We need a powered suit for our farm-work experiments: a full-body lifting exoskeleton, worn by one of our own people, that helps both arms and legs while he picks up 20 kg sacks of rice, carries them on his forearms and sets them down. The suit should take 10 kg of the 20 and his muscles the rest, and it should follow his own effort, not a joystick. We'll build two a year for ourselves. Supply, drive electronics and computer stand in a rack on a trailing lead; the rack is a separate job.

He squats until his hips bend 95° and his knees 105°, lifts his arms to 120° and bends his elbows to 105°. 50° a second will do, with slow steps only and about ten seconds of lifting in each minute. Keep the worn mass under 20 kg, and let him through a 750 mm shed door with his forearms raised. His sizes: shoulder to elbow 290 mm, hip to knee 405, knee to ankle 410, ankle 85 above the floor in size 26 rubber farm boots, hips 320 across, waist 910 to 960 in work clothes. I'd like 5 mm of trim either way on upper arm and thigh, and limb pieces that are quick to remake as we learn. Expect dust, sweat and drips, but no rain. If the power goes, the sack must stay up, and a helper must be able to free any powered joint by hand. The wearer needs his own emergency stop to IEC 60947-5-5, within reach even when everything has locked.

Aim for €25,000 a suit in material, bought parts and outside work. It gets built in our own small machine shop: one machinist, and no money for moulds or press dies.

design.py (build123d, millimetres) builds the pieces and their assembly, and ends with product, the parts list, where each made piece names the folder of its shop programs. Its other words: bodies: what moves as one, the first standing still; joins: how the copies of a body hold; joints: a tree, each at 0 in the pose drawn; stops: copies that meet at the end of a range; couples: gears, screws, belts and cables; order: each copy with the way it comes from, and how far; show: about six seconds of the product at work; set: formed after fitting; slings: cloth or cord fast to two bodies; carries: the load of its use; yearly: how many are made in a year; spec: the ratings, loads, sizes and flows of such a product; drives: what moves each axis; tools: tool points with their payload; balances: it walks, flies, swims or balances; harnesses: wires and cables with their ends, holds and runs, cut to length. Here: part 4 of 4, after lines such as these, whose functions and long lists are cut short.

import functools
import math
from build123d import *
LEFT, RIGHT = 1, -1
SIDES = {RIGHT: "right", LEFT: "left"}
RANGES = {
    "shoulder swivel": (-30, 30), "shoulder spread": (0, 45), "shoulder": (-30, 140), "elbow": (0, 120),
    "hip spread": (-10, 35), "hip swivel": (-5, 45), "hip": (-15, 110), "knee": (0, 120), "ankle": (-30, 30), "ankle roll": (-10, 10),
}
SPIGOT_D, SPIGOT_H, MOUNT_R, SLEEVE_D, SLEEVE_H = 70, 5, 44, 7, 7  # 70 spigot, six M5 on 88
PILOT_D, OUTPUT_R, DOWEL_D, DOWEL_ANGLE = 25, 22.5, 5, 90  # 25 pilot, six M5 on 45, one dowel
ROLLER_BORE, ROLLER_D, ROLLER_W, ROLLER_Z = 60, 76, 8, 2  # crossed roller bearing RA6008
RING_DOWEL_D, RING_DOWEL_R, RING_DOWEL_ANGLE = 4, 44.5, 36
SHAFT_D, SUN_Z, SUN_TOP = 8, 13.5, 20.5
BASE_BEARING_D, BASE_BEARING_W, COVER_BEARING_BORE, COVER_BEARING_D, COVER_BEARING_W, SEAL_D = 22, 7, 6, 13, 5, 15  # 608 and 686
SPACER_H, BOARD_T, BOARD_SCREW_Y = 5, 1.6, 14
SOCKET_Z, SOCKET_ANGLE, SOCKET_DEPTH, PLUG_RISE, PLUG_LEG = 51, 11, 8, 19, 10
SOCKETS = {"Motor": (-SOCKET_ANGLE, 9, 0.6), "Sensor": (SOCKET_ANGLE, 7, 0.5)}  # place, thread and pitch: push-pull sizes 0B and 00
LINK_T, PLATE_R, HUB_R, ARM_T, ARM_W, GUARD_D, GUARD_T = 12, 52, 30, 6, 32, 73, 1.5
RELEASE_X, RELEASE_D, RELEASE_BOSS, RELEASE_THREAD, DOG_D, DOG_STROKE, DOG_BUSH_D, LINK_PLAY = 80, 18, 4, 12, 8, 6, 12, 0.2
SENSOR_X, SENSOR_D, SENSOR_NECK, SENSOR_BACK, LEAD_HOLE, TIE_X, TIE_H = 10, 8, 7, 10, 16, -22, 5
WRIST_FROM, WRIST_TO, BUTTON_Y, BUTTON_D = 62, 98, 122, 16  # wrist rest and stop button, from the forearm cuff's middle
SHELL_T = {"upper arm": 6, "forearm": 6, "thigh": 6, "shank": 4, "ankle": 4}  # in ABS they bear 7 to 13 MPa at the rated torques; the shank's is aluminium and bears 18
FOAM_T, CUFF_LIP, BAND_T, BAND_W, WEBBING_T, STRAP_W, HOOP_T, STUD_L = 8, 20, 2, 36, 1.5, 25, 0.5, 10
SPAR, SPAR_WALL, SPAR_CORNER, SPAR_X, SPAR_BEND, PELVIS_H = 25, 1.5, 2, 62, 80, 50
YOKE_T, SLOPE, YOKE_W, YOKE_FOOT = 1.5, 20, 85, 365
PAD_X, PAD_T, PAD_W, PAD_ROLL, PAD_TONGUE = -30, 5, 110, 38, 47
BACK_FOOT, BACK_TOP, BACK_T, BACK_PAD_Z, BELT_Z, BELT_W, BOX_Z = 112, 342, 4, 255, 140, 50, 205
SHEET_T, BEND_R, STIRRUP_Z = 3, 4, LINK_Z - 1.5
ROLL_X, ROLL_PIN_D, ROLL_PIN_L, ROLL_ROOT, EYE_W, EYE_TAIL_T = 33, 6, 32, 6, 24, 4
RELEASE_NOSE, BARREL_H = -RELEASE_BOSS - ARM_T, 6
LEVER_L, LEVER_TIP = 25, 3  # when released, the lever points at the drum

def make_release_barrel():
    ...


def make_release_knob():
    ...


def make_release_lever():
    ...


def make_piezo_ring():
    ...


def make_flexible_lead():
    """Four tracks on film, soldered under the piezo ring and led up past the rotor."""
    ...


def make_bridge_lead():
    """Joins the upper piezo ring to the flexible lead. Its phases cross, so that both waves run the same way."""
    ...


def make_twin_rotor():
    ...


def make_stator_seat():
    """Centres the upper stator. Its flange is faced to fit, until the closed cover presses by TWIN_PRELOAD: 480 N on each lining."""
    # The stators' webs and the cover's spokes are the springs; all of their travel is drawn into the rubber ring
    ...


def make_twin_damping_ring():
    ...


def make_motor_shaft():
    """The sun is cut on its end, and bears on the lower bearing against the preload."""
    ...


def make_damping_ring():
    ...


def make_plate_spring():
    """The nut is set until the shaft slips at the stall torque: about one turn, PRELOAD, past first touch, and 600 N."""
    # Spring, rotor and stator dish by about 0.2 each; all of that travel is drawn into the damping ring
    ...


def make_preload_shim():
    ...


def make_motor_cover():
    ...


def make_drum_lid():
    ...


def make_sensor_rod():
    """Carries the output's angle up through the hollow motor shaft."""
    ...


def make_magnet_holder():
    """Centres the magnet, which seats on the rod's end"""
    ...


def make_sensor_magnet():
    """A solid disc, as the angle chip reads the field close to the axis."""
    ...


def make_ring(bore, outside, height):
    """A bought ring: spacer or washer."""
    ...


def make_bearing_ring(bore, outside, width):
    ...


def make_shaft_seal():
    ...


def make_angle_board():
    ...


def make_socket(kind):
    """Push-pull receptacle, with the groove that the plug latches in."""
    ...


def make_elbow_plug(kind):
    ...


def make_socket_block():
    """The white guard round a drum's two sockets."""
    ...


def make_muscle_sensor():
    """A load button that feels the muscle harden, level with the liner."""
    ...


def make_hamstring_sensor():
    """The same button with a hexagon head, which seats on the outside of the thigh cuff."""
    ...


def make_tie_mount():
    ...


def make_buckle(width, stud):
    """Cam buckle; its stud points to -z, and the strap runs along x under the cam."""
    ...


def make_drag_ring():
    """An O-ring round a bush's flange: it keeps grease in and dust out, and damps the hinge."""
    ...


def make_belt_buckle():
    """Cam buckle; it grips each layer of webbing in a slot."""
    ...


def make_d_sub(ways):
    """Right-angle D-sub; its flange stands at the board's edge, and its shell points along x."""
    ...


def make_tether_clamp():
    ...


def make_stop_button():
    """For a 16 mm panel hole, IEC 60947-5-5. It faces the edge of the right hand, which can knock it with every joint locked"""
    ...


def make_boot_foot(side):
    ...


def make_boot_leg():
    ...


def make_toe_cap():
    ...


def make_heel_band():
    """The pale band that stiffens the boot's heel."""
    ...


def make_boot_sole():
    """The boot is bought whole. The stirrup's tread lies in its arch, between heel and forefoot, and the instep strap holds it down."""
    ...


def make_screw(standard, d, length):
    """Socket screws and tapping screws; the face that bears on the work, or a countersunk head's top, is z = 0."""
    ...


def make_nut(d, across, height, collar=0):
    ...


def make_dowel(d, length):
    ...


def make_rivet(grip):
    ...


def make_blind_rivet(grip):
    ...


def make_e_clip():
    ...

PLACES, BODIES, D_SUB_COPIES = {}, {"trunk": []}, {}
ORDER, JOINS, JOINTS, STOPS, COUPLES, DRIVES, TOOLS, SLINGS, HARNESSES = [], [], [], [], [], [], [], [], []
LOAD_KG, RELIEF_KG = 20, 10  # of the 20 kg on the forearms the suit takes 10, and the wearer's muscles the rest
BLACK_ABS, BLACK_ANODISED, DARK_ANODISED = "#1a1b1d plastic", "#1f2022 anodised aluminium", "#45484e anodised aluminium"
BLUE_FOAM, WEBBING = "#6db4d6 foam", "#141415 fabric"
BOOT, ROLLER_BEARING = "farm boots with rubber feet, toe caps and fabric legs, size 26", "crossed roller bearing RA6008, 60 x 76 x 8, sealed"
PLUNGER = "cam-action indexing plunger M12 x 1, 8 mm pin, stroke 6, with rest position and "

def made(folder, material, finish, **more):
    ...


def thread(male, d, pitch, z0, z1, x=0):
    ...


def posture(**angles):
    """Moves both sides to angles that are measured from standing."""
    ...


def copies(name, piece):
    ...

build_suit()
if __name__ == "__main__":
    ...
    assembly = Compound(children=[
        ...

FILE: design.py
        *copies("Twin rotor", make_twin_rotor()),  # Twin rotor
        *copies("Twin damping ring", make_twin_damping_ring()),  # Twin damping ring
        *copies("Stator seat", make_stator_seat()),  # Stator seat
        *copies("Motor shaft", make_motor_shaft()),  # Motor shaft
        *copies("Damping ring", make_damping_ring()),  # Damping ring
        *copies("Plate spring", make_plate_spring()),  # Plate spring
        *copies("Preload shim", make_preload_shim()),  # Preload shim
        *copies("Motor cover", make_motor_cover()),  # Motor cover
        *copies("Drum lid", make_drum_lid()),  # Drum lid
        *copies("Socket block", make_socket_block()),  # Socket block
        *copies("Sensor rod", make_sensor_rod()),  # Sensor rod
        *copies("Magnet holder", make_magnet_holder()),  # Magnet holder
        *copies("Angle board", make_angle_board()),  # Angle board
        *copies("Piezo ring", make_piezo_ring()),  # Piezo ring
        *copies("Flexible lead", make_flexible_lead()),  # Flexible lead
        *copies("Bridge lead", make_bridge_lead()),  # Bridge lead
        *copies("Release knob barrel", make_release_barrel()),  # Release knob barrel
        *copies("Release knob", make_release_knob()),  # Release knob
        *copies("Release lever barrel", make_release_barrel()),  # Release lever barrel
        *copies("Release lever", make_release_lever()),  # Release lever
        *copies("Output bearing inner ring", make_bearing_ring(ROLLER_BORE, 67.8, ROLLER_W)),  # Output bearing inner ring
        *copies("Output bearing outer ring", make_bearing_ring(68, ROLLER_D, ROLLER_W)),  # Output bearing outer ring
        *copies("Base bearing inner ring", make_bearing_ring(SHAFT_D, 12.5, BASE_BEARING_W)),  # Base bearing inner ring
        *copies("Base bearing outer ring", make_bearing_ring(12.6, BASE_BEARING_D, BASE_BEARING_W)),  # Base bearing outer ring
        *copies("Cover bearing inner ring", make_bearing_ring(COVER_BEARING_BORE, 8.2, COVER_BEARING_W)),  # Cover bearing inner ring
        *copies("Cover bearing outer ring", make_bearing_ring(8.3, COVER_BEARING_D, COVER_BEARING_W)),  # Cover bearing outer ring
        *copies("Shaft seal", make_shaft_seal()),  # Shaft seal
        *copies("Drag ring", make_drag_ring()),  # Drag ring
        *copies("Sensor magnet", make_sensor_magnet()),  # Sensor magnet
        *copies("Pad sleeve", make_ring(5.2, SLEEVE_D, PAD_T)),  # Pad sleeve
        *copies("Tether clamp", make_tether_clamp()),  # Tether clamp
        *copies("Board spacer", make_ring(2.7, 5, SPACER_H)),  # Board spacer
        *copies("Motor socket", make_socket("Motor")),  # Motor socket
        *copies("Motor plug", make_elbow_plug("Motor")),  # Motor plug
        *copies("Sensor socket", make_socket("Sensor")),  # Sensor socket
        *copies("Sensor plug", make_elbow_plug("Sensor")),  # Sensor plug
        *copies("Limb socket", make_d_sub(25)),  # Limb socket
        *copies("Motor inlet", make_d_sub(37)),  # Motor inlet
        *copies("Signal inlet", make_d_sub(25)),  # Signal inlet
        *copies("Muscle sensor", make_muscle_sensor()),  # Muscle sensor
        *copies("Hamstring sensor", make_hamstring_sensor()),  # Hamstring sensor
        *copies("Tie mount", make_tie_mount()),  # Tie mount
        *copies("Stop button", make_stop_button()),  # Stop button
        *copies("Button nut", make_nut(BUTTON_D, 19, 3)),  # Button nut
        *copies("Buckle", make_buckle(STRAP_W, STUD_L)),  # Buckle
        *copies("Instep buckle", make_buckle(BELT_W, SHEET_T + 4)),  # Instep buckle
        *copies("Belt buckle", make_belt_buckle()),  # Belt buckle
        *copies("Boot sole right", make_boot_sole()),  # Boot sole right
        *copies("Boot foot right", make_boot_foot(RIGHT)),  # Boot foot right
        *copies("Boot sole left", make_boot_sole()),  # Boot sole left
        *copies("Boot foot left", make_boot_foot(LEFT)),  # Boot foot left
        *copies("Boot toe cap", make_toe_cap()),  # Boot toe cap
        *copies("Boot heel band", make_heel_band()),  # Boot heel band
        *copies("Boot leg", make_boot_leg()),  # Boot leg
        *copies("Gear screw", make_screw("ISO4762", 3, 20)),  # Gear screw
        *copies("Mount screw", make_screw("ISO4762", 5, 16)),  # Mount screw
        *copies("Stator screw", make_screw("ISO10642", 3, 8)),  # Stator screw
        *copies("Output screw", make_screw("ISO10642", 5, 30)),  # Output screw
        *copies("Hub screw", make_screw("ISO10642", 5, 12)),  # Hub screw
        *copies("Board screw", make_screw("ISO7380", 2.5, 10)),  # Board screw
        *copies("Lid screw", make_screw("ISO7380", 3, 35)),  # Lid screw
        *copies("Screw M5x16", make_screw("ISO7380", 5, 16)),  # Screw M5x16
        *copies("Screw M5x25", make_screw("ISO7380", 5, 25)),  # Screw M5x25
        *copies("Screw M5x35", make_screw("ISO7380", 5, 35)),  # Screw M5x35
        *copies("Screw M5x40", make_screw("ISO7380", 5, 40)),  # Screw M5x40
        *copies("Screw M5x45", make_screw("ISO7380", 5, 45)),  # Screw M5x45
        *copies("Ankle screw", make_screw("ISO7380", 6, 12)),  # Ankle screw
        *copies("Box screw", make_screw("TAPPING", 2.9, 13)),  # Box screw
        *copies("Screw M3x8", make_screw("ISO7380", 3, 8)),  # Screw M3x8
        *copies("Tapping screw", make_screw("TAPPING", 4.8, 13)),  # Tapping screw
        *copies("Earth stud", make_screw("ISO7380", 4, 12)),  # Earth stud
        *copies("Preload nut", make_nut(SHAFT_D, 13, 4)),  # Preload nut
        *copies("Buckle nut", make_nut(4, 7, 3.2)),  # Buckle nut
        *copies("Earth nut", make_nut(4, 7, 3.2)),  # Earth nut
        *copies("Lock nut M5", make_nut(5, 8, 4.7, 1.5)),  # Lock nut M5
        *copies("Washer M5", make_ring(5.3, 10, 1)),  # Washer M5
        *copies("Output dowel", make_dowel(DOWEL_D, 30)),  # Output dowel
        *copies("Ring dowel", make_dowel(RING_DOWEL_D, 16)),  # Ring dowel
        *copies("Roll dowel", make_dowel(ROLL_PIN_D, ROLL_PIN_L)),  # Roll dowel
        *copies("Strap rivet", make_rivet(SHELL_T["thigh"] + BAND_T + WEBBING_T)),  # Strap rivet
        *copies("Shank rivet", make_rivet(SHELL_T["shank"] + BAND_T + WEBBING_T)),  # Shank rivet
        *copies("Eye rivet", make_rivet(SHEET_T + EYE_TAIL_T)),  # Eye rivet
        *copies("Yoke rivet", make_blind_rivet(YOKE_T + SPAR_WALL)),  # Yoke rivet
        *copies("Frame rivet", make_blind_rivet(BACK_T + SPAR_WALL)),  # Frame rivet
        *copies("Instep rivet", make_rivet(SHEET_T + WEBBING_T)),  # Instep rivet
        *copies("Hinge clip", make_e_clip()),  # Hinge clip
    ])

product = {
    "name": "Tethered power-assist suit for farm work",
    "yearly": 2,
    "pieces": {
        "Back frame": made("back_frame", "ABS", BLACK_ABS),
        "Pelvic plate": made("pelvic_plate", "aluminium 6061-T6", BLACK_ANODISED),
        "Yoke": made("yoke", "aluminium 6061-T6", "aluminium"),
        "Spar right": made("spar_right", "aluminium 6061-T6", "aluminium"),
        "Spar left": made("spar_left", "aluminium 6061-T6", "aluminium"),
        "Frame sleeve": made("frame_sleeve", "aluminium 7075-T6", "aluminium"),
        "Yoke rail right": made("yoke_rail_right", "aluminium 6061-T6", "aluminium"),
        "Yoke rail left": made("yoke_rail_left", "aluminium 6061-T6", "aluminium"),
        "Rail cover": made("rail_cover", "aluminium 6061-T6", "aluminium"),
        "Shoulder tongue": made("shoulder_tongue", "aluminium 6061-T6", "aluminium"),
        "Hip block": made("hip_block", "aluminium 6061-T6", "aluminium"),
        "Hinge bush": made("hinge_bush", "phosphor bronze", "bronze"),
        "Ankle bush": made("ankle_bush", "phosphor bronze", "bronze"),
        "Hinge pin": made("hinge_pin", "stainless steel 303", "stainless steel"),
        "Back pad": made("back_pad", "foam", BLUE_FOAM),
        "Belt": made("belt", "fabric", WEBBING),
        "Junction tray": made("junction_tray", "PA12", BLACK_ABS),
        "Junction cover": made("junction_cover", "PA12", BLACK_ABS),
        "Junction board": made("junction_board", "FR4", "green plastic"),
        "Shoulder pad right": made("shoulder_pad_right", "ABS", "#e8b81c plastic"),
        "Shoulder foam right": made("shoulder_foam_right", "foam", BLUE_FOAM),
        "Shoulder plate right": made("shoulder_plate_right", "aluminium 6061-T6", BLACK_ANODISED),
        "Hip plate right": made("hip_plate_right", "aluminium 6061-T6", BLACK_ANODISED),
        "Stirrup right": made("stirrup_right", "aluminium 5052-H32", BLACK_ANODISED),
        "Wrist rest right": made("wrist_rest_right", "aluminium 5052-H32", BLACK_ANODISED),
        "Shoulder pad left": made("shoulder_pad_left", "ABS", "#e8b81c plastic"),
        "Shoulder foam left": made("shoulder_foam_left", "foam", BLUE_FOAM),
        "Shoulder plate left": made("shoulder_plate_left", "aluminium 6061-T6", BLACK_ANODISED),
        "Hip plate left": made("hip_plate_left", "aluminium 6061-T6", BLACK_ANODISED),
        "Stirrup left": made("stirrup_left", "aluminium 5052-H32", BLACK_ANODISED),
        "Wrist rest left": made("wrist_rest_left", "aluminium 5052-H32", BLACK_ANODISED),
        "Elbow plate": made("elbow_plate", "ABS", BLACK_ABS),
        "Knee plate": made("knee_plate", "aluminium 6061-T6", BLACK_ANODISED),
        "Upper arm link": made("upper_arm_link", "ABS", BLACK_ABS),
        "Upper arm liner": made("upper_arm_liner", "foam", BLUE_FOAM),
        "Upper arm cuff": made("upper_arm_cuff", "ABS", BLACK_ABS),
        "Upper arm strap": made("upper_arm_strap", "fabric", WEBBING),
        "Upper arm strap pad": made("upper_arm_strap_pad", "felt", "#a4a7ab fabric"),
        "Forearm link": made("forearm_link", "ABS", BLACK_ABS),
        "Forearm liner": made("forearm_liner", "foam", BLUE_FOAM),
        "Forearm cuff": made("forearm_cuff", "ABS", BLACK_ABS),
        "Forearm strap": made("forearm_strap", "fabric", WEBBING),
        "Forearm strap pad": made("forearm_strap_pad", "felt", "#a4a7ab fabric"),
        "Thigh link": made("thigh_link", "ABS", BLACK_ABS),
        "Thigh liner": made("thigh_liner", "foam", BLUE_FOAM),
        "Thigh cuff": made("thigh_cuff", "ABS", BLACK_ABS),
        "Thigh strap": made("thigh_strap", "fabric", WEBBING),
        "Thigh hoop": made("thigh_hoop", "stainless spring steel 301", "stainless steel", flexible=True),
        "Thigh strap pad": made("thigh_strap_pad", "felt", "#2a2b2e fabric"),
        "Shank link": made("shank_link", "ABS", BLACK_ABS),
        "Shank liner": made("shank_liner", "foam", BLUE_FOAM),
        "Shank cuff": made("shank_cuff", "aluminium 5052-H32", BLACK_ANODISED),
        "Shank strap": made("shank_strap", "fabric", WEBBING),
        "Shank strap pad": made("shank_strap_pad", "felt", "#a4a7ab fabric"),
        "Ankle cuff": made("ankle_cuff", "ABS", BLACK_ABS),
        "Ankle strap": made("ankle_strap", "fabric", WEBBING),
        "Ankle strap pad": made("ankle_strap_pad", "felt", "#a4a7ab fabric"),
        "Clamp plate": made("clamp_plate", "aluminium 5052-H32", BLACK_ANODISED),
        "Nut plate": made("nut_plate", "aluminium 6061-T6", "aluminium"),
        "Ankle pin": made("ankle_pin", "stainless steel 303", "stainless steel"),
        "Ankle stop": made("ankle_stop", "aluminium 7075-T6", "aluminium"),
        "Ankle leaf": made("ankle_leaf", "aluminium 7075-T6", BLACK_ANODISED),
        "Stirrup eye": made("stirrup_eye", "aluminium 7075-T6", BLACK_ANODISED),
        "Tread pad": made("tread_pad", "rubber NR", "black rubber"),
        "Instep strap": made("instep_strap", "fabric", WEBBING),
        "Gear housing": made("gear_housing", "aluminium 6061-T6", DARK_ANODISED),
        "Bearing cap": made("bearing_cap", "aluminium 6061-T6", "aluminium"),
        "Ring gear": made("ring_gear", "alloy steel 42CrMo4", "steel"),
        "Planet": made("planet", "alloy steel 42CrMo4", "steel"),
        "Planet bush": made("planet_bush", "phosphor bronze", "bronze"),
        "Planet pin": made("planet_pin", "alloy steel 42CrMo4", "steel"),
        "Carrier": made("carrier", "aluminium 7075-T6", "aluminium"),
        "Output flange": made("output_flange", "aluminium 7075-T6", "aluminium"),
        "Drive arm": made("drive_arm", "aluminium 7075-T6", BLACK_ANODISED, threads=[thread(False, RELEASE_THREAD, 1, -RELEASE_BOSS, ARM_T, RELEASE_X)]),
        "Hub cap": made("hub_cap", "aluminium 6061-T6", "aluminium"),
        "Dog bush": made("dog_bush", "phosphor bronze", "bronze"),
        "Bolt sleeve": made("bolt_sleeve", "stainless steel 303", "stainless steel"),
        "Motor base": made("motor_base", "aluminium 6061-T6", "polished aluminium"),
        "Stator": made("stator", "phosphor bronze", "bronze"),
        "Friction lining": made("friction_lining", "phenolic laminate", "#6b5236 plastic"),
        "Rotor": made("rotor", "aluminium 7075-T6", "aluminium"),
        "Twin rotor": made("twin_rotor", "aluminium 7075-T6", "aluminium"),
        "Twin damping ring": made("twin_damping_ring", "rubber NBR", "black rubber"),
        "Stator seat": made("stator_seat", "aluminium 6061-T6", "aluminium"),
        "Motor shaft": made("motor_shaft", "alloy steel 42CrMo4", "steel"),
        "Damping ring": made("damping_ring", "rubber NBR", "black rubber"),
        "Plate spring": made("plate_spring", "stainless spring steel 301", "stainless steel"),
        "Preload shim": made("preload_shim", "stainless steel 304", "stainless steel"),
        "Motor cover": made("motor_cover", "aluminium 6061-T6", "#a3a5ad anodised aluminium"),
        "Drum lid": made("drum_lid", "aluminium 6061-T6", DARK_ANODISED),
        "Socket block": made("socket_block", "PA12", "white plastic"),
        "Sensor rod": made("sensor_rod", "brass C360", "brass"),
        "Magnet holder": made("magnet_holder", "brass C360", "brass"),
        "Angle board": made("angle_board", "FR4", "green plastic"),
        "Piezo ring": {"bought": "piezo ring PZT 94 x 78 x 0.5, two phases and feedback, 130 V 40 kHz", "material": "ceramic", "finish": "#c9c6b8 plastic", "grams": 8},
        "Flexible lead": {"bought": "flexible lead, four copper tracks on polyimide, 250 V", "finish": "#c8791e plastic", "grams": 0.2},
        "Bridge lead": {"bought": "flexible lead, three copper tracks on polyimide, 250 V", "finish": "#c8791e plastic", "grams": 0.1},
        "Release knob barrel": {"bought": PLUNGER + "knob", "finish": "blackened steel", "grams": 10, "threads": [thread(True, RELEASE_THREAD, 1, 0, RELEASE_NOSE)]},
        "Release knob": {"bought": PLUNGER + "knob", "finish": "aluminium", "grams": 17},
        "Release lever barrel": {"bought": PLUNGER + f"{LEVER_L} mm lever", "finish": "blackened steel", "grams": 10, "threads": [thread(True, RELEASE_THREAD, 1, 0, RELEASE_NOSE)]},
        "Release lever": {"bought": PLUNGER + f"{LEVER_L} mm lever", "finish": "aluminium", "grams": 13},
        "Output bearing inner ring": {"bought": ROLLER_BEARING, "material": "steel", "finish": "steel", "grams": 42},
        "Output bearing outer ring": {"bought": ROLLER_BEARING, "material": "steel", "finish": "steel", "grams": 48},
        "Base bearing inner ring": {"bought": "BEARING 608"},
        "Base bearing outer ring": {"bought": "BEARING 608"},
        "Cover bearing inner ring": {"bought": "BEARING 686"},
        "Cover bearing outer ring": {"bought": "BEARING 686"},
        "Shaft seal": {"bought": "shaft seal 8 x 15 x 3", "material": "rubber NBR", "finish": "black rubber", "grams": 0.6},
        "Drag ring": {"bought": "O-ring 17 x 1.8", "material": "rubber NBR", "finish": "black rubber", "grams": 0.2},
        "Sensor magnet": {"bought": "disc magnet 6 x 2, NdFeB N42H, diametric", "finish": "nickel", "grams": 0.4},
        "Pad sleeve": {"bought": "steel spacer 7 x 5.2 x 5", "material": "steel", "finish": "zinc steel", "grams": 0.7},
        "Tether clamp": {"bought": "two-part cable clamp for 19 to 21 mm", "material": "PA6", "finish": "black plastic", "grams": 6},
        "Board spacer": {"bought": "nylon spacer 5 x 2.7 x 5", "material": "PA6", "finish": "white plastic", "grams": 0.1},
        "Motor socket": {"bought": "push-pull socket size 0B, 4 pins, keyed, 250 V 7 A", "finish": "nickel", "grams": 4, "threads": [thread(True, *SOCKETS["Motor"][1:], 0, -SOCKET_DEPTH)]},
        "Motor plug": {"bought": "push-pull elbow plug size 0B for cable to 5.2, 4 pins, keyed, 250 V 7 A", "finish": "black plastic", "grams": 11},
        "Sensor socket": {"bought": "push-pull socket size 00, 3 pins, keyed, 250 V 2 A", "finish": "nickel", "grams": 2, "threads": [thread(True, *SOCKETS["Sensor"][1:], 0, -SOCKET_DEPTH)]},
        "Sensor plug": {"bought": "push-pull elbow plug size 00, 3 pins, keyed, 250 V 2 A", "finish": "black plastic", "grams": 5},
        "Limb socket": {"bought": "D-sub 25 connector, female, right angle, 250 V 3 A", "finish": "nickel", "grams": 13},
        "Motor inlet": {"bought": "D-sub 37 connector, male, right angle, 250 V 3 A", "finish": "nickel", "grams": 17},
        "Signal inlet": {"bought": "D-sub 25 connector, male, right angle, 250 V 3 A", "finish": "nickel", "grams": 12},
        "Muscle sensor": {"bought": "muscle pressure sensor, load button M8 x 8, 5 V, with lead", "threads": [thread(True, SENSOR_D, 1.25, 0, FOAM_T - 1.5)], "finish": "grey plastic", "grams": 2},
        "Hamstring sensor": {"bought": "muscle pressure sensor, load button M8 x 14 with head, 5 V, with lead", "threads": [thread(True, SENSOR_D, 1.25, -SHELL_T["thigh"], FOAM_T - 1.5)], "finish": "grey plastic", "grams": 4},
        "Tie mount": {"bought": "self-adhesive cable tie mount 10 x 20", "material": "PA6", "finish": "white plastic", "grams": 0.5},
        "Stop button": {"bought": "emergency stop button for a 16 mm hole, two opening contacts, 24 V 1 A, with lead", "finish": "#c0281e plastic", "grams": 18, "threads": [thread(True, BUTTON_D, 1, 0, -10)]},
        "Button nut": {"bought": "panel nut M16 x 1", "material": "PA6", "finish": "black plastic", "grams": 0.5, "threads": [thread(False, BUTTON_D, 1, 0, 3)]},
        "Buckle": {"bought": "quick-release cam buckle for 25 mm webbing, M4 stud", "material": "acetal (POM)", "finish": "#2a2b2e plastic", "grams": 5, "threads": [thread(True, 4, 0.7, 0, -STUD_L)]},
        "Instep buckle": {"bought": "quick-release cam buckle for 50 mm webbing, M4 stud", "material": "acetal (POM)", "finish": "#2a2b2e plastic", "grams": 9, "threads": [thread(True, 4, 0.7, 0, -SHEET_T - 4)]},
        "Belt buckle": {"bought": "cam buckle for 50 mm webbing", "material": "acetal (POM)", "finish": "#2a2b2e plastic", "grams": 28},
        "Boot sole right": {"bought": BOOT, "material": "rubber", "finish": "#1b1b1d rubber", "grams": 270},
        "Boot foot right": {"bought": BOOT, "material": "rubber", "finish": "#262a33 rubber", "grams": 95},
        "Boot sole left": {"bought": BOOT, "material": "rubber", "finish": "#1b1b1d rubber", "grams": 270},
        "Boot foot left": {"bought": BOOT, "material": "rubber", "finish": "#262a33 rubber", "grams": 95},
        "Boot toe cap": {"bought": BOOT, "material": "rubber", "finish": "#ddd8b8 rubber", "grams": 20},
        "Boot heel band": {"bought": BOOT, "material": "rubber", "finish": "#ddd8b8 rubber", "grams": 6},
        "Boot leg": {"bought": BOOT, "material": "fabric", "finish": "#262a33 fabric", "grams": 125},
        "Gear screw": {"bought": "ISO4762 M3x20"},
        "Mount screw": {"bought": "ISO4762 M5x16"},
        "Stator screw": {"bought": "ISO10642 M3x8", "finish": "stainless steel"},
        "Output screw": {"bought": "ISO10642 M5x30", "finish": "stainless steel"},

        "Hub screw": {"bought": "ISO10642 M5x12", "finish": "stainless steel"},
        "Board screw": {"bought": "ISO7380 M2.5x10", "finish": "stainless steel"},
        "Lid screw": {"bought": "ISO7380 M3x35", "finish": "stainless steel"},
        "Screw M5x16": {"bought": "ISO7380 M5x16", "finish": "stainless steel"},
        "Screw M5x25": {"bought": "ISO7380 M5x25", "finish": "stainless steel"},
        "Screw M5x35": {"bought": "ISO7380 M5x35", "finish": "stainless steel"},
        "Screw M5x40": {"bought": "ISO7380 M5x40", "finish": "stainless steel"},
        "Screw M5x45": {"bought": "ISO7380 M5x45", "finish": "stainless steel"},
        "Ankle screw": {"bought": "ISO7380 M6x12", "finish": "stainless steel"},
        "Box screw": {"bought": "TAPPING 2.9x13"},
        "Screw M3x8": {"bought": "ISO7380 M3x8", "finish": "stainless steel"},
        "Tapping screw": {"bought": "TAPPING 4.8x13"},
        "Earth stud": {"bought": "ISO7380 M4x12", "finish": "stainless steel"},
        "Preload nut": {"bought": "ISO4035 M8x0.75"},
        "Buckle nut": {"bought": "ISO4032 M4"},
        "Earth nut": {"bought": "ISO4032 M4"},
        "Lock nut M5": {"bought": "ISO7040 M5"},
        "Washer M5": {"bought": "ISO7089 M5"},
        "Output dowel": {"bought": "ISO2338 5x30"},
        "Ring dowel": {"bought": "ISO2338 4x16"},
        "Roll dowel": {"bought": "ISO2338 6x32", "finish": "stainless steel"},
        "Strap rivet": {"bought": "RIVET 4x9.5"},
        "Shank rivet": {"bought": "RIVET 4x7.5"},
        "Eye rivet": {"bought": "RIVET 4x7"},
        "Yoke rivet": {"bought": "blind rivet ISO 15977, 4 x 8", "material": "aluminium", "finish": "aluminium", "grams": 0.5, "set": True},
        "Frame rivet": {"bought": "blind rivet ISO 15977, 4 x 10", "material": "aluminium", "finish": "aluminium", "grams": 0.6, "set": True},
        "Instep rivet": {"bought": "RIVET 4x4.5"},
        "Hinge clip": {"bought": "DIN6799 8"},
    },
    "bodies": BODIES,
    "joins": JOINS,
    "joints": JOINTS,
    "stops": STOPS,
    "couples": COUPLES,
    "slings": SLINGS,
    "drives": DRIVES,
    "tools": TOOLS,
    "carries": [{"on": ["Forearm cuff-1", "Forearm cuff-2"], "newtons": round(9.81 * LOAD_KG)}],  # the sacks lie on the wearer's forearms and hands
    "balances": True,  # it lifts and takes slow steps with its wearer, who keeps the balance; it has no balance control, and hangs on the rack when off
    "harnesses": HARNESSES,
    "order": ORDER,
    "show": [
        {"move": posture(hip=4, knee=4, ankle=2, ankle_roll=0, shoulder=35, elbow=85), "seconds": 2.6},
        {"move": posture(shoulder=100, elbow=25, shoulder_spread=12), "seconds": 1.6},
        {"move": posture(shoulder=35, elbow=85), "seconds": 1.6},
        {"move": {f"{name} {joint}": 0 for name in SIDES.values() for joint in RANGES}, "seconds": 2.6},
    ],
    "spec": {"grams": 21500},
}
